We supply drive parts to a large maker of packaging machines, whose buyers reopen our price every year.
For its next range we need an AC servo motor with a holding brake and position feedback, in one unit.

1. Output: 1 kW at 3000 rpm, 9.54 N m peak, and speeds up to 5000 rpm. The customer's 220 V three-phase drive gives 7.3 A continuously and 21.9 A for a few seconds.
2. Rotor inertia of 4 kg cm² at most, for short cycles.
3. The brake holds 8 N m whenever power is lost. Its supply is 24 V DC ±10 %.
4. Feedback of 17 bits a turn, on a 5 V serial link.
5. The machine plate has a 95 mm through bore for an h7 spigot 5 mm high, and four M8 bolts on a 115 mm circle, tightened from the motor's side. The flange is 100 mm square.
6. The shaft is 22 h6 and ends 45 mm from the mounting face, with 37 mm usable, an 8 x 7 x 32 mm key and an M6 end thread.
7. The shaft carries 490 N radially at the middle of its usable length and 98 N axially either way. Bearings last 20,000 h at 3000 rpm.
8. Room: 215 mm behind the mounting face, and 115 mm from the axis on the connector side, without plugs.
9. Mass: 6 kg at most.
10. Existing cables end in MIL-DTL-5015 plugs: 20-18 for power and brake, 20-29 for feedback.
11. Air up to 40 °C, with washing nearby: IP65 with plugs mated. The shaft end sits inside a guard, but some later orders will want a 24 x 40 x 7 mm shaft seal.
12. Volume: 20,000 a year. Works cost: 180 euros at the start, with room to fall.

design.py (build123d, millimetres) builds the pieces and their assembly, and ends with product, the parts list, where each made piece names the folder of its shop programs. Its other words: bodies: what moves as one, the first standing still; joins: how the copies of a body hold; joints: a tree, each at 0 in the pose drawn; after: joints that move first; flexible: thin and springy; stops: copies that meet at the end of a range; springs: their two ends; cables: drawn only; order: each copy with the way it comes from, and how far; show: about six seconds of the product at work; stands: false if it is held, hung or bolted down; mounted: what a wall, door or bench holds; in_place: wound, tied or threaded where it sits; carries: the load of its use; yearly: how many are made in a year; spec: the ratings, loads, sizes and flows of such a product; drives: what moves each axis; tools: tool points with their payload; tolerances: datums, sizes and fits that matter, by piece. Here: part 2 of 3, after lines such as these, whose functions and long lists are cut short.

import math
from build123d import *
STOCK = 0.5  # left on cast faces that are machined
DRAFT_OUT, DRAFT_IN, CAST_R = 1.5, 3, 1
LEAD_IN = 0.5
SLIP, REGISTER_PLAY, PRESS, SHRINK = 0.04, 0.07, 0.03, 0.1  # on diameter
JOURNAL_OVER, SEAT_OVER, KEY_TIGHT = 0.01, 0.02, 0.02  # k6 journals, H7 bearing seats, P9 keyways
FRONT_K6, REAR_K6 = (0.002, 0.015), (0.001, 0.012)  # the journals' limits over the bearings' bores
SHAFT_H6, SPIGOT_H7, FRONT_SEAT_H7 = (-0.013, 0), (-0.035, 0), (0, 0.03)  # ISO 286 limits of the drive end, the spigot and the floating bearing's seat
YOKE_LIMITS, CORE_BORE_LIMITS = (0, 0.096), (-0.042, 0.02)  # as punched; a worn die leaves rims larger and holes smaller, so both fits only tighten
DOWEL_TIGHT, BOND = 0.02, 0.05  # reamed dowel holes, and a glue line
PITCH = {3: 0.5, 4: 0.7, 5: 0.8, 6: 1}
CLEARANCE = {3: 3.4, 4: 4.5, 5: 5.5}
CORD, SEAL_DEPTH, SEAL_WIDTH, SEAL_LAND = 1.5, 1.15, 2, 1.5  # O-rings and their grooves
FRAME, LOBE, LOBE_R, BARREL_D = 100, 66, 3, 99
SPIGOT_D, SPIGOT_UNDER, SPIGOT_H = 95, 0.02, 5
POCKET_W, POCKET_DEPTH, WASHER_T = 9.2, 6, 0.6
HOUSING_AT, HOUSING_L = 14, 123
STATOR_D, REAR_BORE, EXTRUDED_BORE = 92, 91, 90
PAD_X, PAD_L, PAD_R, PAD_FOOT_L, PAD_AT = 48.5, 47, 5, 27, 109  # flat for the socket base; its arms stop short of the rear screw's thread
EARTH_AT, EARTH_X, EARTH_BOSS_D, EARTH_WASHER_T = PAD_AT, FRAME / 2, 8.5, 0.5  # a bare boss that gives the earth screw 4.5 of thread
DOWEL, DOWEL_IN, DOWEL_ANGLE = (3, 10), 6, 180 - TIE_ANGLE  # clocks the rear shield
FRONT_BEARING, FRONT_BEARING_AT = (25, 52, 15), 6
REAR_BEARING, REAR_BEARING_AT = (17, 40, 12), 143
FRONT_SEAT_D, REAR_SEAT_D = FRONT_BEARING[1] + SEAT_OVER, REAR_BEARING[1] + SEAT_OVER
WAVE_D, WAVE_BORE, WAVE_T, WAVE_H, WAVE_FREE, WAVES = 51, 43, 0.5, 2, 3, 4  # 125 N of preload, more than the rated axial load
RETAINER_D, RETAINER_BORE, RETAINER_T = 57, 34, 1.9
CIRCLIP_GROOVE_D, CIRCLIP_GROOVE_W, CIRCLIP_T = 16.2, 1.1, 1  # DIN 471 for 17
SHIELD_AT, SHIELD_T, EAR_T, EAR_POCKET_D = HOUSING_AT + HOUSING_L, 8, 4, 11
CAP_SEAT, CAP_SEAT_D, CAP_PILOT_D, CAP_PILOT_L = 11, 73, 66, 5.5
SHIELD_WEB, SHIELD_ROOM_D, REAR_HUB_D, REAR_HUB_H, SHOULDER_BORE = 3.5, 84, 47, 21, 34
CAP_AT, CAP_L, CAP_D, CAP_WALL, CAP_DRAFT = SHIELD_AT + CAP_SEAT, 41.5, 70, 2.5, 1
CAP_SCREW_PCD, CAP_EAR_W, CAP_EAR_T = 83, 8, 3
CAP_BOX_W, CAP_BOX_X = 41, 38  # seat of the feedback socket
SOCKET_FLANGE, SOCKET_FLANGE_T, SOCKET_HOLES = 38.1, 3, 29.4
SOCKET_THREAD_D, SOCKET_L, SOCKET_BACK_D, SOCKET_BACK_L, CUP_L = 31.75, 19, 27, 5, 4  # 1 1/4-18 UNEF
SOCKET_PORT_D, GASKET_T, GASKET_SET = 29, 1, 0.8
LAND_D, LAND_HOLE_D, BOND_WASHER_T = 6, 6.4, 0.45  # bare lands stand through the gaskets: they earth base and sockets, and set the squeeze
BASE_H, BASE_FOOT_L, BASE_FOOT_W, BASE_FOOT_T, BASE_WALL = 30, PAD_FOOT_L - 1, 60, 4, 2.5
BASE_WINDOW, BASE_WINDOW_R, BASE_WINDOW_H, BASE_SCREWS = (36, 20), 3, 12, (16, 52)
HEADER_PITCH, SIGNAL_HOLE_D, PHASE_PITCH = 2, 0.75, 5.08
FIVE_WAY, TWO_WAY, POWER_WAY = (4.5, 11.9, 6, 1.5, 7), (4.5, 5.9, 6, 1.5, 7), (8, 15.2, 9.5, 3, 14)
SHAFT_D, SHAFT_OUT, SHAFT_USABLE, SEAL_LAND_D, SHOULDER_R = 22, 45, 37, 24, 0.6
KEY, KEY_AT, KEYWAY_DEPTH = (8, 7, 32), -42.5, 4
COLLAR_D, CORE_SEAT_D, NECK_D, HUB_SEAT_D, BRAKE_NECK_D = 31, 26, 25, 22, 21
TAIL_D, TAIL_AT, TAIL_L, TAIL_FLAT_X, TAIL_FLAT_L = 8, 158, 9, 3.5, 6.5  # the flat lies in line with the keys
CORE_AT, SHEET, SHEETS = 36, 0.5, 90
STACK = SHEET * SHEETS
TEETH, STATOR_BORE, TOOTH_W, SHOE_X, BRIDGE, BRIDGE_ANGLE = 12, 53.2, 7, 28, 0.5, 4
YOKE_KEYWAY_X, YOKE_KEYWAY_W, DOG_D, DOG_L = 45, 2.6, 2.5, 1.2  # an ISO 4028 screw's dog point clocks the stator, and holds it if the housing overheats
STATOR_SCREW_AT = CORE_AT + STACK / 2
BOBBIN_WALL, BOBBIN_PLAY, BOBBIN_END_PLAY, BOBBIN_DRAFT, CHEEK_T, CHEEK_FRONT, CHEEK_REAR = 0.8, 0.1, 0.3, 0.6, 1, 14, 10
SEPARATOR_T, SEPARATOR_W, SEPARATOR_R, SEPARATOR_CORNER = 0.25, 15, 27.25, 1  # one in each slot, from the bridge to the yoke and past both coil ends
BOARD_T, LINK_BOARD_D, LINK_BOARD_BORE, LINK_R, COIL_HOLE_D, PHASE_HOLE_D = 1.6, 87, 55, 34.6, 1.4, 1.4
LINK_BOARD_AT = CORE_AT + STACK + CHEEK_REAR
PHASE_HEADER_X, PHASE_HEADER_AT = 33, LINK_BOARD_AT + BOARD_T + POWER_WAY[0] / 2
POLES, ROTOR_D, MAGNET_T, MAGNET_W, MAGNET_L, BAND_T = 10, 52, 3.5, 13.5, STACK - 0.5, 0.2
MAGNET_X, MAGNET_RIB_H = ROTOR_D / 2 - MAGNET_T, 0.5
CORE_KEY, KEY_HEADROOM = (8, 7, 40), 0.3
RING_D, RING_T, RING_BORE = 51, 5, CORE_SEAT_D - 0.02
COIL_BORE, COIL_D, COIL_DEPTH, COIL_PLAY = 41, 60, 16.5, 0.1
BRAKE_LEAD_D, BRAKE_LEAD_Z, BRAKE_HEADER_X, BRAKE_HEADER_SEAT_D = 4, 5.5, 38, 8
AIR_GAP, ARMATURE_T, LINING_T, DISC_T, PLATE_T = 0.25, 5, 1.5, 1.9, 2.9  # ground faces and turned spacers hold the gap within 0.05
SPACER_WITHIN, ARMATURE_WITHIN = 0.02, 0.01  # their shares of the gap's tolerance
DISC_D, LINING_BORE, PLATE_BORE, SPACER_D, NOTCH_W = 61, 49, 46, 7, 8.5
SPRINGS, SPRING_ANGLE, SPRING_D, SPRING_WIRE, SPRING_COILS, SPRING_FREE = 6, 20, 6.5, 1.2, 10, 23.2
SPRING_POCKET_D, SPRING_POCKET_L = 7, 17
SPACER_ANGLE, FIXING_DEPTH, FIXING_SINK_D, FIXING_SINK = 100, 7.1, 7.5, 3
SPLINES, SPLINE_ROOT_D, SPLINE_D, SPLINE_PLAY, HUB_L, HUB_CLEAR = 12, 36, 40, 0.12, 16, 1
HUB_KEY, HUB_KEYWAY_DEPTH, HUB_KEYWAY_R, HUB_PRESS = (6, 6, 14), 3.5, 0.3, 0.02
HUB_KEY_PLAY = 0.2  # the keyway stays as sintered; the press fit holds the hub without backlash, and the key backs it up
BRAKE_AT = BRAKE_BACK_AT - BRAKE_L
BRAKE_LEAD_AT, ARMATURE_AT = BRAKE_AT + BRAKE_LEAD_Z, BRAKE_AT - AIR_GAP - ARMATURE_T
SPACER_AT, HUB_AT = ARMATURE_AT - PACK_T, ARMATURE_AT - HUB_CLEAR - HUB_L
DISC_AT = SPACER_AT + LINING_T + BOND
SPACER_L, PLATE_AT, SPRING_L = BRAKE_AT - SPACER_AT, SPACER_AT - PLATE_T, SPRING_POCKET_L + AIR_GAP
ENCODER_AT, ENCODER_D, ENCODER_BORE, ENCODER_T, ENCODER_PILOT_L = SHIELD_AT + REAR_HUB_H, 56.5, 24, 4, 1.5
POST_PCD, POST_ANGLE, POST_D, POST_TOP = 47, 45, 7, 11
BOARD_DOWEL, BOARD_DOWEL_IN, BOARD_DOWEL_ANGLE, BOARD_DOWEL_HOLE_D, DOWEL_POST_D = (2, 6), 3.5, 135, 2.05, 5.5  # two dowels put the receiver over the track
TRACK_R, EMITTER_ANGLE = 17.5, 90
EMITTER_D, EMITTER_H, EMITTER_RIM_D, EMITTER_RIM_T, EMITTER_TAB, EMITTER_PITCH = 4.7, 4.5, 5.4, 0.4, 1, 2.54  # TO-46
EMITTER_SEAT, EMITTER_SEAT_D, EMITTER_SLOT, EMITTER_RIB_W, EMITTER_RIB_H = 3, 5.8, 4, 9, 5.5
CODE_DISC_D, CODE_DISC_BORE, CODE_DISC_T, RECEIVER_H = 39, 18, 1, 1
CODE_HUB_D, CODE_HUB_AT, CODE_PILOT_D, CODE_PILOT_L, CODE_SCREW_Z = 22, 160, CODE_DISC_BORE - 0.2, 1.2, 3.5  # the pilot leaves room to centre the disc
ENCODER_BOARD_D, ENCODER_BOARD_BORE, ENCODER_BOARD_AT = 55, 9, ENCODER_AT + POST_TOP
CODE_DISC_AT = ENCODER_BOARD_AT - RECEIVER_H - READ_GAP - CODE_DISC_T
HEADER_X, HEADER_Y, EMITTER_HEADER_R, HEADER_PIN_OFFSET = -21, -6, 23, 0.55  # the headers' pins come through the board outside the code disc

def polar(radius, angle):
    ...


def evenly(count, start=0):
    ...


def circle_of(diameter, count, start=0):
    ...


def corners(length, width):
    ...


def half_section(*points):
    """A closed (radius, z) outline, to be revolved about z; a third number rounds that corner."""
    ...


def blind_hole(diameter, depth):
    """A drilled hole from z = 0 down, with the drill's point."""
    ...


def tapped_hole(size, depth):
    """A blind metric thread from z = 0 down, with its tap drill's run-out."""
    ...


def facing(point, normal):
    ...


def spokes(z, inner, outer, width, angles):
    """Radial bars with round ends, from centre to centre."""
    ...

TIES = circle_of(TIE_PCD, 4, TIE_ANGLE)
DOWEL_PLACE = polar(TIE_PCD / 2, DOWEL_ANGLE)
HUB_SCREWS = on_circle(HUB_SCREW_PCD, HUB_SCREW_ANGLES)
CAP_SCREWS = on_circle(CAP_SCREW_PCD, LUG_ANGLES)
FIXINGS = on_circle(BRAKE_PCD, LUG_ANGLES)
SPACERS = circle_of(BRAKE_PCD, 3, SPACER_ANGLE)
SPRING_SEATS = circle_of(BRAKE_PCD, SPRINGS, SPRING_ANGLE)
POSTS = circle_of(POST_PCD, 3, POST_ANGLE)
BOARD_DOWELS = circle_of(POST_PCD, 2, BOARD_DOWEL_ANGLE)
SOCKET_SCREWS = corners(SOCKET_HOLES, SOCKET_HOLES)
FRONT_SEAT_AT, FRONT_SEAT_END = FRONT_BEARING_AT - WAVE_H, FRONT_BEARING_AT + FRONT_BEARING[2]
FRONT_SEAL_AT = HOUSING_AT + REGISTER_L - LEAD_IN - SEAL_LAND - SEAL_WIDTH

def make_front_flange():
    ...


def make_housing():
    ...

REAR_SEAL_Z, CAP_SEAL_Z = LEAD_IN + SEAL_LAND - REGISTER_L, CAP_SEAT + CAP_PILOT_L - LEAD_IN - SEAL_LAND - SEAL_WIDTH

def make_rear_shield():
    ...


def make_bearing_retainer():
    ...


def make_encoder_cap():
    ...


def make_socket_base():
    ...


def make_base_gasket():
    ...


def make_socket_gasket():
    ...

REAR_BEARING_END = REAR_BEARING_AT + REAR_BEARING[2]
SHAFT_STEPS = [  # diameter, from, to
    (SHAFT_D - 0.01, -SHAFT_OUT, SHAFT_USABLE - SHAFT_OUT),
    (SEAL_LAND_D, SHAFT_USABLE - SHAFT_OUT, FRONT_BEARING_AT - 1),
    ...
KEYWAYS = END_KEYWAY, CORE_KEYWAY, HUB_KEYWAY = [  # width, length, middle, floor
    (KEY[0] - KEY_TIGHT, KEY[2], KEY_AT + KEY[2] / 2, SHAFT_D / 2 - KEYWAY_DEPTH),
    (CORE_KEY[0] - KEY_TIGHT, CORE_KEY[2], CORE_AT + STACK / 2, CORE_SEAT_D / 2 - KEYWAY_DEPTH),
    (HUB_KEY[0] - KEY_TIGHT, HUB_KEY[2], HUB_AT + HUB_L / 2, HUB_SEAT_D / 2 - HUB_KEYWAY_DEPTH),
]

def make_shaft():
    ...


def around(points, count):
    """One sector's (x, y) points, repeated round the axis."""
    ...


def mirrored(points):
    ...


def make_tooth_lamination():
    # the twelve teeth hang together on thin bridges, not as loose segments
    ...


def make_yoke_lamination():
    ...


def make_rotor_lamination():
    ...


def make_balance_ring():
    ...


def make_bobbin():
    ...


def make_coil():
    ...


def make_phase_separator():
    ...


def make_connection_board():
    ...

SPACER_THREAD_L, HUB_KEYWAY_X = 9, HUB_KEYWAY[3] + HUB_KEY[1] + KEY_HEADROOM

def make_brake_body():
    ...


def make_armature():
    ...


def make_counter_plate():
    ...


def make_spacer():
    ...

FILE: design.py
def make_brake_spring():
    with BuildPart() as spring:
        with BuildSketch():
            Circle(SPRING_D / 2)
            Circle(SPRING_D / 2 - SPRING_WIRE, mode=Mode.SUBTRACT)
        extrude(amount=SPRING_L)
    return spring.part


def spline_outline(play=0):
    """Twelve straight-sided teeth; the disc's hole is larger by the play."""
    root, tip = SPLINE_ROOT_D / 2 + play, SPLINE_D / 2 + play
    return around(mirrored([(root * math.cos(math.radians(9)), 2.5 + play), (tip, 1.7 + play)]), SPLINES)


def hub_keyway():
    with BuildSketch() as keyway:
        RectangleRounded(HUB_KEYWAY_X, HUB_KEY[0] + HUB_KEY_PLAY, HUB_KEYWAY_R, align=(Align.MIN, Align.CENTER))
    return keyway.sketch


def make_brake_hub():
    bore = HUB_SEAT_D / 2
    with BuildPart() as hub:
        with BuildSketch():
            Polygon(*spline_outline(), align=None)
            Circle(bore, mode=Mode.SUBTRACT)
            add(hub_keyway(), mode=Mode.SUBTRACT)
        extrude(amount=HUB_L)
        # lead-ins for the disc and for the shaft
        revolve(half_section((SPLINE_D / 2 - LEAD_IN, HUB_L), (SPLINE_D / 2 + 1, HUB_L - LEAD_IN - 1), (SPLINE_D / 2 + 1, HUB_L)), Axis.Z, mode=Mode.SUBTRACT)
        revolve(half_section((bore + LEAD_IN, 0), (bore - 1, LEAD_IN + 1), (bore - 1, 0)), Axis.Z, mode=Mode.SUBTRACT)
    return hub.part


def make_brake_disc():
    with BuildPart() as disc:
        with BuildSketch():
            Circle(DISC_D / 2)
            Polygon(*spline_outline(SPLINE_PLAY), align=None, mode=Mode.SUBTRACT)
        extrude(amount=DISC_T)
    return disc.part


# ======== Encoder
POST_THREAD_L = 6
EMITTER = polar(TRACK_R, EMITTER_ANGLE)
EMITTER_HOLES = [(side * HEADER_PITCH / 2, EMITTER_HEADER_R + HEADER_PIN_OFFSET) for side in (1, -1)]
FEEDBACK_NETS = {"SD-": "B", "SD+": "A", "+5V": "S", "GND": "R", "SHIELD": "L"}  # with their pins in the feedback socket
HEADER_HOLES = [(HEADER_X - HEADER_PIN_OFFSET, HEADER_Y + HEADER_PITCH * (k - 2)) for k in range(len(FEEDBACK_NETS))]


def encoder_base_casting():
    with BuildPart() as casting:
        with BuildSketch(Plane.XY.offset(-STOCK)):
            Circle(ENCODER_D / 2)
        extrude(amount=ENCODER_T + STOCK, taper=DRAFT_IN)
        with BuildSketch(Plane.XY.offset(-STOCK)):
            Circle(SHOULDER_BORE / 2 + STOCK)
        extrude(amount=STOCK - ENCODER_PILOT_L, taper=DRAFT_IN)
        with BuildSketch(Plane.XY.offset(ENCODER_T)):
            with Locations(POSTS):
                Circle(POST_D / 2)
            with Locations(BOARD_DOWELS):
                Circle(DOWEL_POST_D / 2)
        extrude(amount=POST_TOP + STOCK - ENCODER_T, taper=DRAFT_IN)
        extrude(spokes(ENCODER_T, TRACK_R, ENCODER_D / 2 - EMITTER_RIB_W / 2 - 0.5, EMITTER_RIB_W, [EMITTER_ANGLE]), EMITTER_RIB_H - ENCODER_T, taper=DRAFT_IN)
        with BuildSketch(Plane.XY.offset(-ENCODER_PILOT_L)):
            Circle(ENCODER_BORE / 2)
        extrude(amount=ENCODER_T + ENCODER_PILOT_L, taper=-DRAFT_IN, mode=Mode.SUBTRACT)
        add(emitter_pocket(), mode=Mode.SUBTRACT)
    return casting.part


def emitter_pocket():
    """From below: the seat for the emitter's rim, and the channel that takes its tab and leads out to the edge."""
    with BuildPart() as pocket:
        with BuildSketch(Plane.XY.offset(EMITTER_SEAT)):
            with Locations(EMITTER):
                Circle(EMITTER_SEAT_D / 2)
            add(spokes(0, TRACK_R, ENCODER_D / 2 + 2, EMITTER_SLOT, [EMITTER_ANGLE]))
        extrude(amount=-EMITTER_SEAT - ENCODER_PILOT_L, taper=-DRAFT_IN)
    return pocket.part


def make_encoder_base():
    pilot, rim = (SHOULDER_BORE - SLIP) / 2, ENCODER_D / 2 + 2
    with BuildPart() as base:
        add(encoder_base_casting())
        revolve(half_section((pilot - 0.3, -ENCODER_PILOT_L), (pilot, 0.3 - ENCODER_PILOT_L), (pilot, 0), (rim, 0), (rim, -ENCODER_PILOT_L)), Axis.Z, mode=Mode.SUBTRACT)
        revolve(half_section((0, POST_TOP), (rim, POST_TOP), (rim, POST_TOP + 1), (0, POST_TOP + 1)), Axis.Z, mode=Mode.SUBTRACT)
        with Locations(HUB_SCREWS):
            Hole(CLEARANCE[3] / 2)
        with Locations([(x, y, POST_TOP) for x, y in POSTS]):
            add(tapped_hole(3, POST_THREAD_L), mode=Mode.SUBTRACT)
        with Locations([(x, y, POST_TOP) for x, y in BOARD_DOWELS]):
            add(blind_hole(BOARD_DOWEL[0] - DOWEL_TIGHT, BOARD_DOWEL_IN + LEAD_IN), mode=Mode.SUBTRACT)
        with Locations(EMITTER):
            Hole(EMITTER_D / 2 + BOND)
    return base.part


CODE_HUB_SEAT = CODE_DISC_AT - CODE_HUB_AT
CODE_HUB_L = CODE_HUB_SEAT + CODE_PILOT_L


def make_code_hub():
    bore, body, pilot = TAIL_D / 2, CODE_HUB_D / 2, CODE_PILOT_D / 2
    with BuildPart() as hub:
        revolve(half_section((bore + 0.3, 0), (body - 0.3, 0), (body, 0.3), (body, CODE_HUB_SEAT), (pilot, CODE_HUB_SEAT), (pilot, CODE_HUB_L - 0.3),
                             (pilot - 0.3, CODE_HUB_L), (bore, CODE_HUB_L), (bore, 0.3)), Axis.Z)
        with BuildSketch(facing((0, 0, CODE_SCREW_Z), (1, 0, 0))):
            Circle(3 / 2)
        extrude(amount=body, mode=Mode.SUBTRACT)
    return hub.part


def make_encoder_board():
    with BuildPart() as board:
        with BuildSketch():
            Circle(ENCODER_BOARD_D / 2)
            Circle(ENCODER_BOARD_BORE / 2, mode=Mode.SUBTRACT)
            with Locations(POSTS):
                Circle(3.2 / 2, mode=Mode.SUBTRACT)
            with Locations(BOARD_DOWELS):
                Circle(BOARD_DOWEL_HOLE_D / 2, mode=Mode.SUBTRACT)
            with Locations(HEADER_HOLES + EMITTER_HOLES):
                Circle(SIGNAL_HOLE_D / 2, mode=Mode.SUBTRACT)
        extrude(amount=BOARD_T)
    return board.part


# ======== Bought parts
def make_ring(outside, bore, height):
    with BuildPart() as ring:
        with BuildSketch():
            Circle(outside / 2)
            Circle(bore / 2, mode=Mode.SUBTRACT)
        extrude(amount=height)
    return ring.part


def make_screw(size, length, button=False):
    head_d, head_h, key = ({3: (5.7, 1.65, 2), 4: (7.6, 2.2, 2.5)} if button else {3: (5.5, 3, 2.5), 4: (7, 4, 3), 5: (8.5, 5, 4)})[size]
    with BuildPart() as screw:
        Cylinder(head_d / 2, head_h, align=(Align.CENTER, Align.CENTER, Align.MIN))
        fillet(screw.edges().sort_by(Axis.Z)[-1], head_h * (0.7 if button else 0.1))
        Cylinder(size / 2, length, align=(Align.CENTER, Align.CENTER, Align.MAX))
        chamfer(screw.edges().sort_by(Axis.Z)[0], 0.12 * size)
        with BuildSketch(Plane.XY.offset(head_h)):
            RegularPolygon(key / 2, 6, major_radius=False)
        extrude(amount=-0.55 * head_h, mode=Mode.SUBTRACT)
    return screw.part


def make_set_screw(size, length, dog=False):
    tip = [(DOG_D / 2, -length), (DOG_D / 2, DOG_L - length), (size / 2, DOG_L + 0.3 - length)] if dog else [(0.38 * size, -length), (size / 2, 0.12 * size - length)]
    with BuildPart() as screw:
        revolve(half_section((0, 0), (0, -length), *tip, (size / 2, 0)), Axis.Z)
        with BuildSketch():
            RegularPolygon(size / 4, 6, major_radius=False)
        extrude(amount=-0.39 * length, mode=Mode.SUBTRACT)
    return screw.part


def make_dowel(diameter, length):
    with BuildPart() as dowel:
        Cylinder(diameter / 2, length, align=(Align.CENTER, Align.CENTER, Align.MIN))
        chamfer(dowel.edges().filter_by(GeomType.CIRCLE), diameter / 10)
    return dowel.part


def make_bearing_ring(bearing, outer):
    bore, outside, width = bearing
    section, middle = (outside - bore) / 2, (bore + outside) / 4
    land, ball = bore / 2 + 0.32 * section, 0.29 * section
    with BuildPart() as ring:
        with BuildSketch(Plane.XZ) as half:
            if outer:  # with its row of balls and its two seals
                with Locations((outside / 2, width / 2)):
                    Rectangle(0.25 * section, width, align=(Align.MAX, Align.CENTER))
                    chamfer(half.vertices().group_by(Axis.X)[-1], 0.5)
                with Locations([(outside / 2 - 1, z) for z in (1, width - 1)]):
                    Rectangle(outside / 2 - 1 - land - 0.2, 1, align=(Align.MAX, Align.CENTER))
            else:
                with Locations((bore / 2, width / 2)):
                    Rectangle(land - bore / 2, width, align=(Align.MIN, Align.CENTER))
                    chamfer(half.vertices().group_by(Axis.X)[0], 0.5)
            with Locations((middle, width / 2)):
                Circle(ball if outer else ball + 0.03, mode=Mode.ADD if outer else Mode.SUBTRACT)
        revolve(axis=Axis.Z)
    return ring.part


def make_wave_spring():
    steps, swing = 12 * WAVES, (WAVE_H - WAVE_T) / 2
    with BuildPart() as spring:
        for half in (0, 1):
            for k in range(steps // 2 + 1):
                angle = 180 * half + 360 * k / steps
                with BuildSketch(Plane.XZ.rotated((0, 0, angle))):
                    with Locations(((WAVE_D + WAVE_BORE) / 4, WAVE_H / 2 + swing * math.cos(math.radians(WAVES * angle)))):
                        Rectangle((WAVE_D - WAVE_BORE) / 2, WAVE_T)
            loft(ruled=True)
    return spring.part


def make_circlip():
    with BuildPart() as clip:
        with BuildSketch():
            with Locations((-0.4, 0)):
                Circle(CIRCLIP_GROOVE_D / 2 + 1.9)
            with Locations((CIRCLIP_GROOVE_D / 2 + 1.6, 0)):
                RectangleRounded(3.8, 8, 1.5)
            Circle(CIRCLIP_GROOVE_D / 2, mode=Mode.SUBTRACT)
            Rectangle(CIRCLIP_GROOVE_D, 1.2, align=(Align.MIN, Align.CENTER), mode=Mode.SUBTRACT)
            with Locations([(CIRCLIP_GROOVE_D / 2 + 1.7, y) for y in (-2.3, 2.3)]):
                Circle(1.7 / 2, mode=Mode.SUBTRACT)
        extrude(amount=CIRCLIP_T)
    return clip.part


def make_o_ring(bore):
    with BuildPart() as ring:
        Torus((bore + CORD) / 2, CORD / 2)
    return ring.part


def make_key(width, height, length):
    with BuildPart() as key:
        with BuildSketch(Plane.YZ):
            SlotOverall(length, width, rotation=90)
        extrude(amount=height)
    return key.part


def make_magnet():
    with BuildPart() as magnet:
        with BuildSketch():
            with Locations((MAGNET_X + MAGNET_T, 0)):
                Rectangle(2 * MAGNET_T, MAGNET_W)
            Circle(ROTOR_D / 2, mode=Mode.INTERSECT)
        extrude(amount=MAGNET_L)
    return magnet.part


# the contacts stand on even rings, not in the standard's exact insert patterns
POWER_PINS = dict(zip("HACBFIDEG", circle_of(17, 9, 20)))
FEEDBACK_PINS = dict(zip("ABCDEFGHJKLMNPRST", [*circle_of(19, 11), *circle_of(9.5, 6, 150)]))


def make_socket(pins, pin_d):
    with BuildPart() as socket:
        with BuildSketch():
            RectangleRounded(SOCKET_FLANGE, SOCKET_FLANGE, 4)
            with Locations(SOCKET_SCREWS):
                Circle(3.2 / 2, mode=Mode.SUBTRACT)
        extrude(amount=SOCKET_FLANGE_T)
        top, neck, thread = SOCKET_FLANGE_T + SOCKET_L, SOCKET_THREAD_D / 2 - 1, SOCKET_THREAD_D / 2
        revolve(half_section((0, -SOCKET_BACK_L), (SOCKET_BACK_D / 2, -SOCKET_BACK_L), (SOCKET_BACK_D / 2, 1), (neck, 1), (neck, top - 13), (thread, top - 12),
                             (thread, top - 1), (neck, top), (neck - 1.5, top), (neck - 1.5, top - 14), (0, top - 14)), Axis.Z)
        with BuildSketch(Plane.XY.offset(top - 14)):  # contacts and the polarising key
            with Locations(list(pins.values())):
                Circle(pin_d / 2)
            with Locations((0, neck - 1.5)):
                Rectangle(2, 2.4)
        extrude(amount=11)
        with BuildSketch(Plane.XY.offset(-SOCKET_BACK_L)):  # solder cups
            with Locations(list(pins.values())):
                Circle(pin_d / 2 + 0.5)
        extrude(amount=-CUP_L)
    return socket.part


LUG_T, LUG_L, LUG_D, LUG_REACH, LUG_TILT, LUG_ANGLE = 0.8, 4.5, 3.4, 5.5, 45, 115
LUG_BARREL = Pos(-LUG_REACH, 0, LUG_D / 2) * Rot(0, -LUG_TILT, 0)


def make_earth_lug():
    with BuildPart() as lug:
        with BuildSketch():
            Circle(4)
            Rectangle(LUG_REACH + LUG_D / 2 - 0.5, 3, align=(Align.MAX, Align.CENTER))
            Circle(4.3 / 2, mode=Mode.SUBTRACT)
        extrude(amount=LUG_T)
        with Locations(LUG_BARREL):  # the crimp barrel is bent up
            Cylinder(LUG_D / 2, LUG_L, align=(Align.CENTER, Align.CENTER, Align.MIN))
    return lug.part


def make_emitter():
    """From the face of its rim that it is seated on; the two leads leave its underside."""
    with BuildPart() as emitter:
        Cylinder(EMITTER_D / 2, EMITTER_H, align=(Align.CENTER, Align.CENTER, Align.MIN))
        fillet(emitter.edges().sort_by(Axis.Z)[-1], 1.5)
        with BuildSketch():
            Circle(EMITTER_RIM_D / 2)
            Rectangle(EMITTER_RIM_D / 2 + EMITTER_TAB, EMITTER_TAB, align=(Align.MIN, Align.CENTER))
        extrude(amount=-EMITTER_RIM_T)
    return emitter.part


def make_header(width, length, height, floor, _):
    with BuildPart() as header:
        Box(width, length, height, align=(Align.CENTER, Align.CENTER, Align.MIN))
        with Locations((0, 0, floor)):
            Box(width - 1, length - 1, height, align=(Align.CENTER, Align.CENTER, Align.MIN), mode=Mode.SUBTRACT)
            Box(width, HEADER_PITCH, height, align=(Align.MAX, Align.CENTER, Align.MIN), mode=Mode.SUBTRACT)
    return header.part


def make_plug(width, length, _, floor, height):
    """As it sits in its header."""
    with BuildPart() as plug:
        with Locations((0, 0, floor)):
            Box(width - 1, length - 1, height, align=(Align.CENTER, Align.CENTER, Align.MIN))
            Box(width / 2, HEADER_PITCH - 0.2, height, align=(Align.MAX, Align.CENTER, Align.MIN))
    return plug.part


# ======== Places: the motor lies on its side, the shaft to the left and the sockets at the back
MOTOR = Location(Plane(origin=(0, 0, FRAME / 2), x_dir=(0, 1, 0), z_dir=(1, 0, 0)))
FORWARD = Rot(180, 0, 0)


def at(z, xy=(0, 0), turn=0):
    return MOTOR * Pos(*xy, z) * Rot(0, 0, turn)


def in_keyway(middle, floor):
    return at(middle, (floor, 0))


def on_side(x, z):
    """On the socket side: z points away from the motor and x along it."""
    return MOTOR * Location(Plane(origin=(x, 0, z), x_dir=(0, 0, 1), z_dir=(1, 0, 0)))


BASE_SEAT = on_side(PAD_X + GASKET_SET, PAD_AT)
POWER_SEAT = BASE_SEAT * Pos(0, 0, BASE_H + GASKET_SET)
FEEDBACK_SEAT = on_side(CAP_BOX_X + GASKET_SET, CAP_AT + CAP_L / 2)
UNDER = Pos(0, 0, -(GASKET_T + GASKET_SET) / 2)
EARTH_SEAT = on_side(EARTH_X, EARTH_AT) * Rot(0, 0, LUG_ANGLE)
SHEET_PLACES = [at(CORE_AT + k * SHEET) for k in range(SHEETS)]
TOOTH_PLACES = [at(CORE_AT + STACK / 2, turn=angle) for angle in evenly(TEETH)]
SLOT_ANGLES = evenly(TEETH, 180 / TEETH)
IN_SLOT = Pos(SEPARATOR_R + SEPARATOR_W / 2, SEPARATOR_T / 2, (CHEEK_REAR - CHEEK_FRONT) / 2) * Rot(90, 0, 0)
PHASE_HEADER, BRAKE_HEADER = on_side(PHASE_HEADER_X, PHASE_HEADER_AT), on_side(BRAKE_HEADER_X, BRAKE_LEAD_AT)
ENCODER_HEADER = at(ENCODER_BOARD_AT + BOARD_T, (HEADER_X, HEADER_Y))
EMITTER_HEADER = at(ENCODER_BOARD_AT + BOARD_T, polar(EMITTER_HEADER_R, EMITTER_ANGLE), EMITTER_ANGLE + 180)
BASE_SCREW_SEATS = [BASE_SEAT * Pos(*xy, BASE_FOOT_T) for xy in corners(*BASE_SCREWS)]
SOCKET_SCREW_SEATS = [seat * Pos(*xy, SOCKET_FLANGE_T) for seat in (POWER_SEAT, FEEDBACK_SEAT) for xy in SOCKET_SCREWS]

if __name__ == "__main__":
    tooth, yoke, rotor_sheet = make_tooth_lamination(), make_yoke_lamination(), make_rotor_lamination()
    bobbin, coil, magnet, balance_ring = make_bobbin(), make_coil(), make_magnet(), make_balance_ring()
    spacer, spring, socket_gasket = make_spacer(), make_brake_spring(), make_socket_gasket()
    separator, board_dowel = make_phase_separator(), make_dowel(*BOARD_DOWEL)
    lining, washer, bond_washer = make_ring(DISC_D, LINING_BORE, LINING_T), make_ring(9, 5.3, WASHER_T), make_ring(5.5, 3.2, BOND_WASHER_T)
    m5x20, m5x16, m4x25, m3x8, m3x10 = make_screw(5, 20), make_screw(5, 16), make_screw(4, 25), make_screw(3, 8), make_screw(3, 10)
    button_m3x8, button_m3x6, button_m4x20 = make_screw(3, 8, True), make_screw(3, 6, True), make_screw(4, 20, True)
    assembly = Compound(children=[
        at(HOUSING_AT) * make_housing(),  # Housing-1
        at(0) * make_front_flange(),  # Front flange-1
        at(SHIELD_AT) * make_rear_shield(),  # Rear shield-1
        at(CAP_AT) * make_encoder_cap(),  # Encoder cap-1
        *[at(z, xy) * washer for z in (POCKET_DEPTH - WASHER_T, SHIELD_AT + EAR_T) for xy in TIES],  # Lock washer
        *[at(POCKET_DEPTH - WASHER_T, xy) * FORWARD * m5x20 for xy in TIES],  # Front screw
        *[at(SHIELD_AT + EAR_T + WASHER_T, xy) * m5x16 for xy in TIES],  # Rear screw
        at(SHIELD_AT - DOWEL_IN, DOWEL_PLACE) * make_dowel(*DOWEL),  # Shield dowel-1
        *[at(CAP_AT + CAP_EAR_T, xy) * m3x8 for xy in CAP_SCREWS],  # Cap screw
        at(FRONT_SEAL_AT + SEAL_WIDTH / 2) * make_o_ring(STATOR_D - 2 * CORD),  # Front O-ring-1
        at(SHIELD_AT + REAR_SEAL_Z + SEAL_WIDTH / 2) * make_o_ring(REAR_BORE - 2 * CORD),  # Rear O-ring-1
        at(SHIELD_AT + CAP_SEAL_Z + SEAL_WIDTH / 2) * make_o_ring(CAP_PILOT_D - 2 * CORD),  # Cap O-ring-1
        *[place * tooth for place in SHEET_PLACES],  # Tooth lamination
        *[place * yoke for place in SHEET_PLACES],  # Yoke lamination
        *[place * bobbin for place in TOOTH_PLACES],  # Bobbin
        *[place * coil for place in TOOTH_PLACES],  # Stator coil
        *[at(CORE_AT + STACK / 2, turn=angle) * IN_SLOT * separator for angle in SLOT_ANGLES],  # Phase separator
        at(LINK_BOARD_AT) * make_connection_board(),  # Connection board-1
        PHASE_HEADER * make_header(*POWER_WAY),  # Phase header-1
        PHASE_HEADER * make_plug(*POWER_WAY),  # Phase plug-1
        on_side(FRAME / 2, STATOR_SCREW_AT) * make_set_screw(4, FRAME / 2 - YOKE_KEYWAY_X, dog=True),  # Stator screw-1
        at(0) * make_shaft(),  # Shaft-1
        in_keyway(*END_KEYWAY[2:]) * make_key(*KEY),  # Shaft key-1
        in_keyway(*CORE_KEYWAY[2:]) * make_key(*CORE_KEY),  # Core key-1
        *[place * rotor_sheet for place in SHEET_PLACES],  # Rotor lamination
        *[at(CORE_AT + (STACK - MAGNET_L) / 2, turn=360 * k / POLES) * magnet for k in range(POLES)],  # Rotor magnet
        at(CORE_AT) * make_ring(ROTOR_D + 2 * BAND_T, ROTOR_D, STACK),  # Magnet band-1
        *[at(z) * balance_ring for z in (CORE_AT - RING_T, CORE_AT + STACK)],  # Balance ring
        at(FRONT_BEARING_AT) * make_bearing_ring(FRONT_BEARING, False),  # Front bearing inner ring-1
        at(FRONT_BEARING_AT) * make_bearing_ring(FRONT_BEARING, True),  # Front bearing outer ring-1
        at(FRONT_SEAT_AT) * make_wave_spring(),  # Wave spring-1
        at(REAR_BEARING_AT) * make_bearing_ring(REAR_BEARING, False),  # Rear bearing inner ring-1
        at(REAR_BEARING_AT) * make_bearing_ring(REAR_BEARING, True),  # Rear bearing outer ring-1
        at(REAR_BEARING_END) * make_circlip(),  # Circlip-1
        at(REAR_BEARING_AT - RETAINER_T) * make_bearing_retainer(),  # Bearing retainer-1
        *[at(REAR_BEARING_AT - RETAINER_T, xy) * FORWARD * button_m3x8 for xy in HUB_SCREWS],  # Retainer screw
        at(BRAKE_AT) * make_brake_body(),  # Brake body-1
        at(BRAKE_AT + LEAD_IN) * make_ring(COIL_D - 2 * COIL_PLAY, COIL_BORE + 2 * COIL_PLAY, COIL_DEPTH - LEAD_IN),  # Brake coil-1
        on_side(COIL_D / 2, BRAKE_LEAD_AT) * make_ring(BRAKE_LEAD_D - 0.1, 3, BRAKE_HEADER_X - COIL_D / 2),  # Lead sleeve-1
        BRAKE_HEADER * make_header(*TWO_WAY),  # Brake header-1
        BRAKE_HEADER * make_plug(*TWO_WAY),  # Brake plug-1
        *[at(BRAKE_AT - AIR_GAP, xy) * spring for xy in SPRING_SEATS],  # Brake spring
        at(ARMATURE_AT) * make_armature(),  # Armature-1

        at(DISC_AT) * make_brake_disc(),  # Brake disc-1
        *[at(z) * lining for z in (SPACER_AT, DISC_AT + DISC_T + BOND)],  # Brake lining
        *[at(SPACER_AT, xy) * spacer for xy in SPACERS],  # Spacer
        at(PLATE_AT) * make_counter_plate(),  # Counter plate-1
        *[at(PLATE_AT, xy) * FORWARD * button_m4x20 for xy in SPACERS],  # Plate screw
        *[at(BRAKE_AT + FIXING_SINK, xy) * FORWARD * m4x25 for xy in FIXINGS],  # Brake screw
        at(HUB_AT) * make_brake_hub(),  # Brake hub-1
        in_keyway(*HUB_KEYWAY[2:]) * make_key(*HUB_KEY),  # Hub key-1
        at(ENCODER_AT) * make_encoder_base(),  # Encoder base-1
        *[at(ENCODER_AT + ENCODER_T, xy) * m3x10 for xy in HUB_SCREWS],  # Encoder screw
        at(ENCODER_AT + EMITTER_SEAT, EMITTER, EMITTER_ANGLE) * make_emitter(),  # Emitter-1
        *[at(ENCODER_BOARD_AT - BOARD_DOWEL_IN, xy) * board_dowel for xy in BOARD_DOWELS],  # Board dowel
        at(CODE_HUB_AT) * make_code_hub(),  # Code hub-1
        at(CODE_DISC_AT) * make_ring(CODE_DISC_D, CODE_DISC_BORE, CODE_DISC_T),  # Code disc-1
        on_side(TAIL_FLAT_X + 6, CODE_HUB_AT + CODE_SCREW_Z) * make_set_screw(3, 6),  # Hub screw-1
        at(ENCODER_BOARD_AT) * make_encoder_board(),  # Encoder board-1
        *[at(ENCODER_BOARD_AT + BOARD_T, xy) * button_m3x6 for xy in POSTS],  # Board screw
        ENCODER_HEADER * make_header(*FIVE_WAY),  # Encoder header-1
        ENCODER_HEADER * make_plug(*FIVE_WAY),  # Encoder plug-1
        EMITTER_HEADER * make_header(*TWO_WAY),  # Emitter header-1
        EMITTER_HEADER * make_plug(*TWO_WAY),  # Emitter plug-1
        BASE_SEAT * UNDER * make_base_gasket(),  # Base gasket-1
        BASE_SEAT * make_socket_base(),  # Socket base-1
        *[seat * bond_washer for seat in BASE_SCREW_SEATS + SOCKET_SCREW_SEATS],  # Bond washer
        *[seat * Pos(0, 0, BOND_WASHER_T) * m3x10 for seat in BASE_SCREW_SEATS],  # Base screw
        EARTH_SEAT * make_earth_lug(),  # Earth lug-1
        EARTH_SEAT * Pos(0, 0, LUG_T) * make_ring(7, 4.3, EARTH_WASHER_T),  # Earth washer-1
        EARTH_SEAT * Pos(0, 0, LUG_T + EARTH_WASHER_T) * make_screw(4, 6),  # Earth screw-1
        *[seat * UNDER * socket_gasket for seat in (POWER_SEAT, FEEDBACK_SEAT)],  # Socket gasket
        POWER_SEAT * make_socket(POWER_PINS, 2.4),  # Power socket-1
        FEEDBACK_SEAT * make_socket(FEEDBACK_PINS, 1.6),  # Feedback socket-1
        *[seat * Pos(0, 0, BOND_WASHER_T) * m3x8 for seat in SOCKET_SCREW_SEATS],  # Socket screw
    ])


def copies(name, count):
    return [f"{name}-{k + 1}" for k in range(count)]


def made(name, material, finish, **more):
    return {name: {"folder": name.lower().replace(" ", "_"), "material": material, "finish": finish, **more}}


def plug_pair(name, rating, grams):
    return {f"{name} {part}": {"bought": f"keyed wire-to-board connector {part} with tinned contacts, {rating}, 125 C", "material": "PA6-GF30 V0", "finish": "white plastic", "grams": grams}
            for part in ("header", "plug")}


def fit(diameter, z, size):
    """The limits of a round face about the axis, on its size as drawn."""
    return {"at": [0, 0, z], "d": round(diameter, 3), "size": size}


def standard_fit(nominal, drawn, z, limits):
    """The same, from a standard's limits on the nominal size."""
    return fit(drawn, z, [round(nominal + limit - drawn, 3) for limit in limits])


def journal(bearing, start, limits):
    return standard_fit(bearing[0], bearing[0] + JOURNAL_OVER, start + bearing[2] / 2, limits)


def thickness(radius, size, within):
    """The limits of a ring's upper face, from the face that it stands on."""
    return {"datums": [[radius, 0, 0]], "features": [{"at": [radius, 0, round(size, 3)], "place": within}]}


def point(z, xy=(0, 0)):
    return [round(v, 3) for v in at(z, xy).position]


def stacked(name):
    return [{"put": [sheet], "from": REAR, "travel": 5} for sheet in copies(name, SHEETS)]


def bonded(name):
    sheets = copies(name, SHEETS)
    return [[a, b, "glue"] for a, b in zip(sheets, sheets[1:])]


def put(names, way, travel):
    return {"put": [names] if isinstance(names, str) else names, "from": way, "travel": travel}


def outward(angle):
    return [0, *(round(v, 6) for v in polar(1, angle))]


# ======== Leads, in the pieces' own directions
TO_FRONT, TO_REAR, OUTWARD, UPWARD, DOWNWARD = (0, 0, -1), (0, 0, 1), (1, 0, 0), (0, 1, 0), (0, -1, 0)
POWER_LEAD_D, BRAKE_WIRE_D, SIGNAL_LEAD_D, EMITTER_LEAD_D = 2.2, 1.2, 1, 0.6
PHASE_SPREAD, BRAKE_SPREAD, SIGNAL_BEND, EMITTER_BEND, EMITTER_LEAD_R = 4.6, 0.8, 3, 1.8, 30
POWER_LOOP_R, BRAKE_LOOP_R, SIGNAL_LOOP_R, LOOP_CLEAR, BRAKE_LOOP_X = 7, 4, 12, 1.2, 57  # spare length, so that base and cap stand aside while they are plugged in


def lead(diameter, colour, *stations):
    """An insulated wire through (place, heading) pairs."""
    return {"d": diameter, "finish": f"{colour} plastic", "through": [["frame", point(z, (x, y)), [round(c, 3) for c in (w, u, v)]] for (x, y, z), (u, v, w) in stations]}


def terminal(seat, xy):
    return tuple((MOTOR.inverse() * seat * Pos(*xy, -SOCKET_BACK_L - CUP_L)).position)


def plug_top(header, size):
    return tuple((MOTOR.inverse() * header * Pos(0, 0, size[3] + size[4])).position)


QUARTERS = list(enumerate(((1, 0), (0, 1), (-1, 0), (0, -1), (1, 0))))


def looped(pin, beside, way=1):
    """One turn under a cup of the power socket, toward the rear or the front; it starts so far beside the cup, and ends in it."""
    (x, y, z), r = terminal(POWER_SEAT, POWER_PINS[pin]), POWER_LOOP_R
    turn = [((x - LOOP_CLEAR - r * (1 - sin), y + beside * (1 - k / 4), z + way * r * (1 - cos)), (cos, 0, way * sin)) for k, (cos, sin) in QUARTERS]
    return [*turn, ((x, y, z), OUTWARD)]


def phase_lead(pin, colour, side):
    x, _, z = plug_top(PHASE_HEADER, POWER_WAY)
    return lead(POWER_LEAD_D, colour, ((x, side * PHASE_SPREAD, z), OUTWARD), *looped(pin, -(side or 1) * (POWER_LEAD_D + 0.2)))


def earth_lead(pin):
    barrel = Plane(MOTOR.inverse() * EARTH_SEAT * LUG_BARREL).offset(LUG_L)
    return lead(POWER_LEAD_D, "green", (barrel.origin, barrel.z_dir), *looped(pin, POWER_LEAD_D + 0.4, -1))


def brake_lead(pin, side):
    """Out of its plug, once round to its own side, and into its cup."""
    (x, _, z), y, r = plug_top(BRAKE_HEADER, TWO_WAY), side * HEADER_PITCH / 2, BRAKE_LOOP_R
    turn = [((BRAKE_LOOP_X + r * sin, y + side * r * (1 - cos), z - (BRAKE_WIRE_D + 0.2) * k / 4), (cos, side * sin, 0)) for k, (cos, sin) in QUARTERS]
    return lead(BRAKE_WIRE_D, "yellow", ((x, y, z), OUTWARD), *turn, (terminal(POWER_SEAT, POWER_PINS[pin]), OUTWARD))


def coil_tail(side):
    """From the brake's coil through the sleeve to its header."""
    return lead(BRAKE_WIRE_D, "yellow", *[((x, side * BRAKE_SPREAD, BRAKE_LEAD_AT), OUTWARD) for x in (COIL_D / 2 - COIL_PLAY, BRAKE_HEADER_X)])


def signal_lead(y, pin, colour):
    """Up from the plug and round the cap's roof, one above the other."""
    top, r = plug_top(ENCODER_HEADER, FIVE_WAY)[2], SIGNAL_LOOP_R
    level = top + SIGNAL_BEND + (HEADER_HOLES[-1][1] - y) / HEADER_PITCH * (SIGNAL_LEAD_D + 0.1)
    return lead(SIGNAL_LEAD_D, colour, ((HEADER_X, y, top), TO_REAR), ((HEADER_X, y + level - top, level), UPWARD), ((HEADER_X, r, level), UPWARD),
                ((HEADER_X + r, 2 * r, level), OUTWARD), ((HEADER_X + 2 * r, r, level), DOWNWARD), (terminal(FEEDBACK_SEAT, FEEDBACK_PINS[pin]), OUTWARD))


def emitter_lead(side, colour):
    """Out of the can's underside, along the channel, up past the board and down into its plug."""
    under, (_, y, top) = ENCODER_AT + EMITTER_SEAT - EMITTER_RIM_T, plug_top(EMITTER_HEADER, TWO_WAY)
    pin, x, floor, arch = side * EMITTER_PITCH / 2, side * HEADER_PITCH / 2, under - EMITTER_BEND, (EMITTER_LEAD_R - y) / 2
    return lead(EMITTER_LEAD_D, colour, ((pin, TRACK_R, under), TO_FRONT), ((pin, TRACK_R + EMITTER_BEND, floor), UPWARD), ((x, EMITTER_LEAD_R - EMITTER_BEND, floor), UPWARD),
                ((x, EMITTER_LEAD_R, under), TO_REAR), ((x, EMITTER_LEAD_R, top), TO_REAR), ((x, y + arch, top + arch), DOWNWARD), ((x, y, top), TO_FRONT))


FRONT, REAR, SIDE = [-1, 0, 0], [1, 0, 0], [0, 1, 0]
RADIAL_LOAD, AXIAL_LOAD, RATED_TORQUE, PEAK_TORQUE, TOP_RPM = 490, 98, 3.18, 9.54, 5000  # rated torque holds to 3000 rpm
LOAD_POINT = point(SHAFT_USABLE / 2 - SHAFT_OUT)
BLACK = "#1c1d1d paint"

product = {
    "name": "AC servo motor, 1 kW, 100 mm frame, with brake",
    "yearly": 20000,
    "pieces": {
        **made("Housing", "aluminium 6063-T6", BLACK),
        **made("Front flange", "aluminium A380", BLACK),  # its face and spigot are masked and stay bright
        **made("Rear shield", "aluminium A380", BLACK),
        **made("Encoder cap", "aluminium A380", BLACK),
        **made("Socket base", "aluminium A380", BLACK),
        **made("Base gasket", "rubber NBR", "black rubber"),
        **made("Socket gasket", "rubber NBR", "black rubber"),
        **made("Tooth lamination", "electrical steel M400-50A", "steel"),
        **made("Yoke lamination", "electrical steel M400-50A", "steel"),
        **made("Rotor lamination", "electrical steel M400-50A", "steel"),
        **made("Bobbin", "PBT-GF30 V0", "#e8dcb0 plastic"),
        **made("Stator coil", "copper", "copper", flexible=True),
        **made("Phase separator", "PC V0", "#f0ead8 plastic"),
        **made("Connection board", "FR4", "green"),
        **made("Shaft", "steel C45", "steel"),
        **made("Balance ring", "aluminium 6061-T6", "aluminium"),
        **made("Bearing retainer", "steel DC01", "zinc steel"),
        **made("Brake body", "free-cutting steel 11SMnPb30", "blackened steel"),
        **made("Brake spring", "spring steel", "steel"),
        **made("Armature", "mild steel S235", "steel"),
        **made("Brake disc", "steel DC01", "steel"),
        **made("Counter plate", "mild steel S235", "steel"),
        **made("Spacer", "stainless steel 303", "stainless steel"),
        **made("Brake hub", "sintered steel", "steel"),
        **made("Encoder base", "aluminium A380", "aluminium"),
        **made("Code hub", "aluminium 6061-T6", "aluminium"),
        **made("Encoder board", "FR4", "green"),
        # screws without a lock washer are set with thread locker, which isn't listed as a join
        "Front screw": {"bought": "ISO4762 M5x20", "finish": "blackened steel"},
        "Rear screw": {"bought": "ISO4762 M5x16", "finish": "blackened steel"},
        "Cap screw": {"bought": "ISO4762 M3x8", "finish": "blackened steel"},
        "Socket screw": {"bought": "ISO4762 M3x8", "finish": "blackened steel"},
        "Base screw": {"bought": "ISO4762 M3x10", "finish": "blackened steel"},
        "Encoder screw": {"bought": "ISO4762 M3x10"},
        "Brake screw": {"bought": "ISO4762 M4x25"},
        "Hub screw": {"bought": "ISO4026 M3x6"},
        "Stator screw": {"bought": "dog point set screw ISO 4028 M4 x 5 with sealing patch", "material": "steel", "finish": "blackened steel", "grams": 0.3,
                         "threads": [{"male": True, "d": 4, "pitch": PITCH[4], "from": [0, 0, 0], "to": [0, 0, YOKE_KEYWAY_X + DOG_L - FRAME / 2]}]},
        "Shield dowel": {"bought": "ISO2338 3x10"},
        "Board dowel": {"bought": "ISO2338 2x6"},
        "Earth screw": {"bought": "ISO4762 M4x6"},
        "Plate screw": {"bought": "ISO7380 M4x20"},
        "Retainer screw": {"bought": "ISO7380 M3x8"},
        "Board screw": {"bought": "ISO7380 M3x6"},
        "Lock washer": {"bought": "serrated safety washer M5, 5.3 x 9 x 0.6", "material": "spring steel", "finish": "blackened steel", "grams": 0.2},
        "Earth washer": {"bought": "serrated safety washer M4, 4.3 x 7 x 0.5", "material": "spring steel", "finish": "zinc steel", "grams": 0.1},
        "Bond washer": {"bought": "serrated safety washer M3, 3.2 x 5.5 x 0.45, captive on its screw", "material": "spring steel", "finish": "zinc steel", "grams": 0.06},
        "Front O-ring": {"bought": "ORING 89x1.5", "material": "rubber NBR"},
        "Rear O-ring": {"bought": "ORING 88x1.5", "material": "rubber NBR"},
        "Cap O-ring": {"bought": "ORING 63x1.5", "material": "rubber NBR"},
        # both bearings are greased, sealed on both sides and of the larger clearance (2RS C3); balls and seals are drawn with the outer ring
        "Front bearing inner ring": {"bought": "BEARING 6205", "grams": 40},
        "Front bearing outer ring": {"bought": "BEARING 6205", "grams": 88},
        "Rear bearing inner ring": {"bought": "BEARING 6203", "grams": 20},
        "Rear bearing outer ring": {"bought": "BEARING 6203", "grams": 45},
        "Wave spring": {"bought": f"wave spring washer {WAVE_D} x {WAVE_BORE} x {WAVE_T} for a 52 bearing, {WAVES} waves, {WAVE_FREE} free", "material": "spring steel", "finish": "steel", "grams": 2.3, "flexible": True},
        "Circlip": {"bought": "circlip DIN 471 17 x 1", "material": "spring steel", "finish": "blackened steel", "grams": 0.8, "flexible": True},
        "Shaft key": {"bought": "parallel key DIN 6885 A 8 x 7 x 32", "material": "steel C45", "finish": "steel", "grams": 13},
        "Core key": {"bought": "parallel key DIN 6885 A 8 x 7 x 40", "material": "steel C45", "finish": "steel", "grams": 17},
        "Hub key": {"bought": "parallel key DIN 6885 A 6 x 6 x 14", "material": "steel C45", "finish": "steel", "grams": 3.6},
        "Rotor magnet": {"bought": f"NdFeB N42SH loaf magnet {MAGNET_L} x {MAGNET_W} x {MAGNET_T}", "material": "neodymium", "finish": "nickel", "grams": 14.4},
        "Magnet band": {"bought": "epoxy glass banding tape 0.2", "material": "glass fibre", "finish": "#d8cf9c plastic", "grams": 2.8},
        "Brake coil": {"bought": "potted brake coil 24 V 18.7 W", "material": "copper", "finish": "#7a3b1c plastic", "grams": 135},
        "Brake lining": {"bought": f"friction lining {DISC_D} x {LINING_BORE} x {LINING_T}, static friction 0.35 at least", "material": "bakelite", "finish": "#4a4036 plastic", "grams": 3.1},
        "Emitter": {"bought": "infrared LED 850 nm 20 mA, TO-46 with lens and sleeved leads", "material": "glass", "finish": "clear", "grams": 0.3},
        "Code disc": {"bought": "glass code disc 39 x 18 x 1, 2048 lines, index and one sine period", "material": "glass", "finish": "clear", "grams": 2.4},
        **plug_pair("Encoder", "5 ways at 2 mm, 2 A", 0.3),
        **plug_pair("Emitter", "2 ways at 2 mm, 2 A", 0.15),
        **plug_pair("Brake", "2 ways at 2 mm, 2 A", 0.15),
        **plug_pair("Phase", "3 ways at 5.08 mm, right angle, 320 V 12 A, 25 A for 3 s", 2),
        "Lead sleeve": {"bought": "silicone insulating sleeve, 3 bore", "material": "silicone", "finish": "white rubber", "grams": 0.1},
        "Earth lug": {"bought": "earth ring terminal M4, 1.5 mm2", "material": "copper", "finish": "tin", "grams": 0.6},
        "Power socket": {"bought": "sealed power connector MS3102R20-18P, 9 pins, 500 V 23 A, IP67 mated", "material": "aluminium", "finish": "#3a3d30 paint", "grams": 42},
        "Feedback socket": {"bought": "sealed encoder connector MS3102R20-29P, 17 pins, IP67 mated", "material": "aluminium", "finish": "#3a3d30 paint", "grams": 42},
    },
    "bodies": {
        "frame": ["Housing-1"],
        # the brake disc and its linings turn with the rotor, but float 0.1 along the hub's splines when released
        "rotor": ["Shaft-1", "Shaft key-1", "Core key-1", *copies("Rotor lamination", SHEETS), *copies("Rotor magnet", POLES), "Magnet band-1", *copies("Balance ring", 2),
                  "Front bearing inner ring-1", "Rear bearing inner ring-1", "Circlip-1", "Brake hub-1", "Hub key-1", "Brake disc-1", *copies("Brake lining", 2),
                  "Code hub-1", "Code disc-1", "Hub screw-1"],
        "armature": ["Armature-1"],
    },
    "joins": [
        *bonded("Tooth lamination"), *bonded("Yoke lamination"), *bonded("Rotor lamination"),  # the sheet's bonding varnish, baked in the stack
        # the dovetails carry the torque, and the impregnating varnish fills their play
        *[[a, b, "glue"] for a, b in zip(copies("Tooth lamination", SHEETS), copies("Yoke lamination", SHEETS))],
        # the housing, at 170 C, is shrunk onto the stack; the fit holds at rated heat, and the stator screw backs it up in an overload
        *[[sheet, "Housing-1", "press"] for sheet in copies("Yoke lamination", SHEETS)],
        *[[sheet, "Shaft-1", "press"] for sheet in copies("Rotor lamination", SHEETS)],  # the fit centres the core, and the key drives it
        *[[c, b, "glue"] for c, b in zip(copies("Stator coil", TEETH), copies("Bobbin", TEETH))],  # impregnating varnish
        *[[b, f"Tooth lamination-{SHEETS // 2}", "glue"] for b in copies("Bobbin", TEETH)],  # varnish too; bobbins and magnets bond to the whole stack, not one sheet
        *[[s, b, "glue"] for s, b in zip(copies("Phase separator", TEETH), copies("Bobbin", TEETH))],  # varnish too
        ["Phase header-1", "Connection board-1", "solder"],
        *[[c, "Connection board-1", "solder"] for c in copies("Stator coil", TEETH)],
        *[[m, f"Rotor lamination-{SHEETS // 2}", "glue"] for m in copies("Rotor magnet", POLES)],
        *[[m, "Magnet band-1", "glue"] for m in copies("Rotor magnet", POLES)],
        *[[part, "Shaft-1", "press"] for part in (*copies("Balance ring", 2), "Front bearing inner ring-1", "Rear bearing inner ring-1", "Brake hub-1")],
        *[[key, "Shaft-1", "press"] for key in ("Shaft key-1", "Core key-1", "Hub key-1")],
        ["Circlip-1", "Shaft-1", "snap"],
        ["Brake coil-1", "Brake body-1", "glue"],
        ["Lead sleeve-1", "Brake body-1", "glue"],
        ["Brake header-1", "Brake body-1", "glue"],  # potted with the coil
        ["Rear bearing outer ring-1", "Rear shield-1", "glue"],  # retaining compound fills the seat's play, and the retainer clamps the ring
        ["Shield dowel-1", "Housing-1", "press"],
        *[[dowel, "Encoder base-1", "press"] for dowel in copies("Board dowel", 2)],
        *[[lining, "Brake disc-1", "glue"] for lining in copies("Brake lining", 2)],
        ["Emitter-1", "Encoder base-1", "glue"],
        ["Code disc-1", "Code hub-1", "glue"],
        *[[f"{name} header-1", "Encoder board-1", "solder"] for name in ("Encoder", "Emitter")],
        *[[f"{name} plug-1", f"{name} header-1", "press"] for name in ("Encoder", "Emitter", "Brake", "Phase")],  # contacts and friction ribs hold them
    ],
    # Stator, rotor core, balance rings and brake hub stay tight at these limits, cold and at rated heat.
    "tolerances": {
        "Housing": {"features": [fit(STATOR_D, STATOR_SCREW_AT - HOUSING_AT, "JS6")]},
        "Yoke lamination": {"features": [fit(STATOR_D + SHRINK, SHEET / 2, list(YOKE_LIMITS))]},
        "Shaft": {"features": [fit(CORE_SEAT_D + PRESS, CORE_AT, "js5"), fit(HUB_SEAT_D + HUB_PRESS, HUB_AT + HUB_L / 2, "js5"),
                               journal(FRONT_BEARING, FRONT_BEARING_AT, FRONT_K6), journal(REAR_BEARING, REAR_BEARING_AT, REAR_K6),
                               standard_fit(SHAFT_D, SHAFT_STEPS[0][0], SHAFT_USABLE / 2 - SHAFT_OUT, SHAFT_H6)]},
        "Rotor lamination": {"features": [fit(CORE_SEAT_D, SHEET / 2, list(CORE_BORE_LIMITS))]},
        "Balance ring": {"features": [fit(RING_BORE, RING_T / 2, "JS7")]},
        "Brake hub": {"features": [fit(HUB_SEAT_D, HUB_L / 2, "JS6")]},
        "Front flange": {"features": [standard_fit(SPIGOT_D, SPIGOT_D - SPIGOT_UNDER, -SPIGOT_H / 2, SPIGOT_H7),
                                      standard_fit(FRONT_BEARING[1], FRONT_SEAT_D, FRONT_BEARING_AT + FRONT_BEARING[2] / 2, FRONT_SEAT_H7)]},
        "Spacer": thickness((SPACER_D + CLEARANCE[4]) / 4, SPACER_L, SPACER_WITHIN),
        "Armature": thickness(COIL_BORE / 2, ARMATURE_T, ARMATURE_WITHIN),
    },
    "joints": [
        {"name": "shaft", "type": "hinge", "on": "frame", "moves": "rotor", "at": point(0), "axis": REAR, "after": {"brake": AIR_GAP}},
        # against the springs' 510 N the coil pulls 900 N across a gap of 0.3; at 120 C and 21.6 V still 650 N, and 530 N when the gap has worn to 0.35
        {"name": "brake", "type": "slide", "on": "frame", "moves": "armature", "at": point(ARMATURE_AT), "axis": REAR, "range": [0, AIR_GAP]},
    ],
    "stops": [
        {"joint": "brake", "at": 0, "between": ["Armature-1", "Brake lining-2"]},
        {"joint": "brake", "at": AIR_GAP, "between": ["Armature-1", "Brake body-1"]},
    ],
    "springs": [{"copy": name, "from": ["frame", point(BRAKE_AT + SPRING_POCKET_L, xy)], "to": ["armature", point(BRAKE_AT - AIR_GAP, xy)]}
                for name, xy in zip(copies("Brake spring", SPRINGS), SPRING_SEATS)],
    "drives": [{"joint": "shaft", "by": ["Stator coil-1", "Rotor magnet-1"], "rated": RATED_TORQUE, "peak": PEAK_TORQUE, "speed": TOP_RPM * 6, "brake": True}],
    "tools": [{"on": "Shaft-1", "at": LOAD_POINT, "payload_kg": 50}],
    "carries": [{"on": ["Shaft-1"], "newtons": RADIAL_LOAD}],
    # The servo drive stands in the cabinet with the fuses, the overload trip, the brake's surge absorber and the stop circuit, so all leads end at the two sockets.
    # 220 V three-phase from the drive, 7.3 A rated and 21.9 A peak: power socket F, I, B, 1.5 mm2 leads, phase plug, connection board, stator coils.
    # Protective earth: power socket E, 1.5 mm2 lead, lug and screw on the housing; bare lands and serrated washers bond base and sockets to it.
    # 24 V 0.78 A from its own supply, through the relay on the drive's brake output: power socket G, H, 0.5 mm2 leads, brake plug, brake coil; it closes without power.
    # 5 V 0.2 A from the drive: feedback socket S, R, plug, encoder board; RS-485 to the drive's encoder input on A, B, the shield on L.
    # 3.3 V 0.1 A from the encoder board's regulator: amplifiers, comparators, processor and line driver.
    # The receiver runs on 5 V, and feeds the emitter with up to 20 mA through the emitter plug, so that the signals keep their height.
    "cables": [
        phase_lead("F", "red", 0), phase_lead("I", "white", 1), phase_lead("B", "black", -1),
        earth_lead("E"), brake_lead("G", 1), brake_lead("H", -1), coil_tail(1), coil_tail(-1),
        *[signal_lead(y, pin, colour) for (_, y), pin, colour in zip(HEADER_HOLES, FEEDBACK_NETS.values(), ("white", "blue", "red", "black", "grey"))],
        emitter_lead(1, "black"), emitter_lead(-1, "red"),
    ],
    "order": [
        {"group": "yoke", "steps": stacked("Yoke lamination")},
        {"group": "stator", "steps": [
            *stacked("Tooth lamination"),
            *[step for k in range(TEETH) for step in (
                {"group": f"pole {k + 1}", "steps": [{"put": [f"Bobbin-{k + 1}"]}, {"put": [f"Stator coil-{k + 1}"], "in_place": "wound"}]},
                put(f"@pole {k + 1}", outward(360 * k / TEETH), 20))],
            *[put(name, outward(angle), 20) for name, angle in zip(copies("Phase separator", TEETH), SLOT_ANGLES)],
            put("@yoke", FRONT, 65),
            {"group": "connection board", "steps": [{"put": ["Connection board-1"]}, put("Phase header-1", REAR, 5)]},
            put("@connection board", REAR, 10)]},
        {"group": "rotor core", "steps": stacked("Rotor lamination")},
        {"group": "rotor", "steps": [
            {"put": ["Shaft-1"]},
            put("Balance ring-1", REAR, 140), put("Core key-1", SIDE, 10), put("@rotor core", REAR, 140), put("Balance ring-2", REAR, 90),
            *[put(f"Rotor magnet-{k + 1}", outward(360 * k / POLES), 10) for k in range(POLES)],
            {"put": ["Magnet band-1"], "in_place": "wound"},
            put("Hub key-1", SIDE, 10),
            put(["Front bearing inner ring-1", "Front bearing outer ring-1"], FRONT, 70)]},
        {"group": "flange", "steps": [{"put": ["Front flange-1"]}, put("Front O-ring-1", REAR, 10), put("Wave spring-1", REAR, 20)]},
        {"group": "friction disc", "steps": [{"put": ["Brake disc-1"]}, put("Brake lining-1", FRONT, 5), put("Brake lining-2", REAR, 5)]},
        # The brake is built face up round its own hub, on a mandrel that centres hub and body: the splines mesh in view, before the springs clamp the disc.
        {"group": "brake", "steps": [
            {"put": ["Brake body-1"]},
            put("Brake coil-1", FRONT, 20), put("Lead sleeve-1", SIDE, 15), put("Brake header-1", SIDE, 10),
            put(copies("Brake spring", SPRINGS), FRONT, 25), put("Armature-1", FRONT, 10), put(copies("Spacer", 3), FRONT, 15),
            put("@friction disc", FRONT, 10), put("Brake hub-1", FRONT, 10), put("Counter plate-1", FRONT, 20), put(copies("Plate screw", 3), FRONT, 25)]},
        {"group": "shield", "steps": [
            {"put": ["Rear shield-1"]},
            put(["Rear bearing inner ring-1", "Rear bearing outer ring-1"], FRONT, 30), put("Bearing retainer-1", FRONT, 20), put(copies("Retainer screw", 3), FRONT, 25),
            put("Rear O-ring-1", FRONT, 10), put("Cap O-ring-1", REAR, 15)]},
        # The shaft stands on its tip. Sleeves through the brake's bore and the shield's press the hub and the bearing's inner ring home, so no ball is loaded.
        {"group": "cartridge", "steps": [
            {"put": ["@rotor"]}, put("@brake", REAR, 80), put("@shield", REAR, 40), put("Circlip-1", REAR, 15), put(copies("Brake screw", 3), FRONT, 45)]},
        {"put": ["Housing-1"]},
        put("Shield dowel-1", REAR, 10), put("@stator", FRONT, 90), put("Stator screw-1", SIDE, 10),
        put("@cartridge", REAR, 190), put(copies("Lock washer", 8)[4:], REAR, 15), put(copies("Rear screw", 4), REAR, 25),
        put("@flange", FRONT, 70), put(copies("Lock washer", 4), FRONT, 15), put(copies("Front screw", 4), FRONT, 35),
        # Both sockets come with their leads, plugs and lug; no lead lies loose in the housing, and nothing is soldered on the motor.
        {"group": "power socket", "steps": [
            {"put": ["Socket base-1"]}, put("Socket gasket-1", SIDE, 10), put("Power socket-1", SIDE, 15),
            put(copies("Bond washer", 8)[4:], SIDE, 25), put(copies("Socket screw", 4), SIDE, 30)]},
        put("Base gasket-1", SIDE, 15), put(["Phase plug-1", "Brake plug-1"], SIDE, 20),
        put("Earth lug-1", SIDE, 15), put("Earth washer-1", SIDE, 15), put("Earth screw-1", SIDE, 20),
        put("@power socket", SIDE, 15), put(copies("Bond washer", 4), SIDE, 55), put(copies("Base screw", 4), SIDE, 60),
        {"group": "encoder base", "steps": [{"put": ["Encoder base-1"]}, put("Emitter-1", FRONT, 10), put(copies("Board dowel", 2), REAR, 10)]},
        put("@encoder base", REAR, 15), put(copies("Encoder screw", 3), REAR, 20),
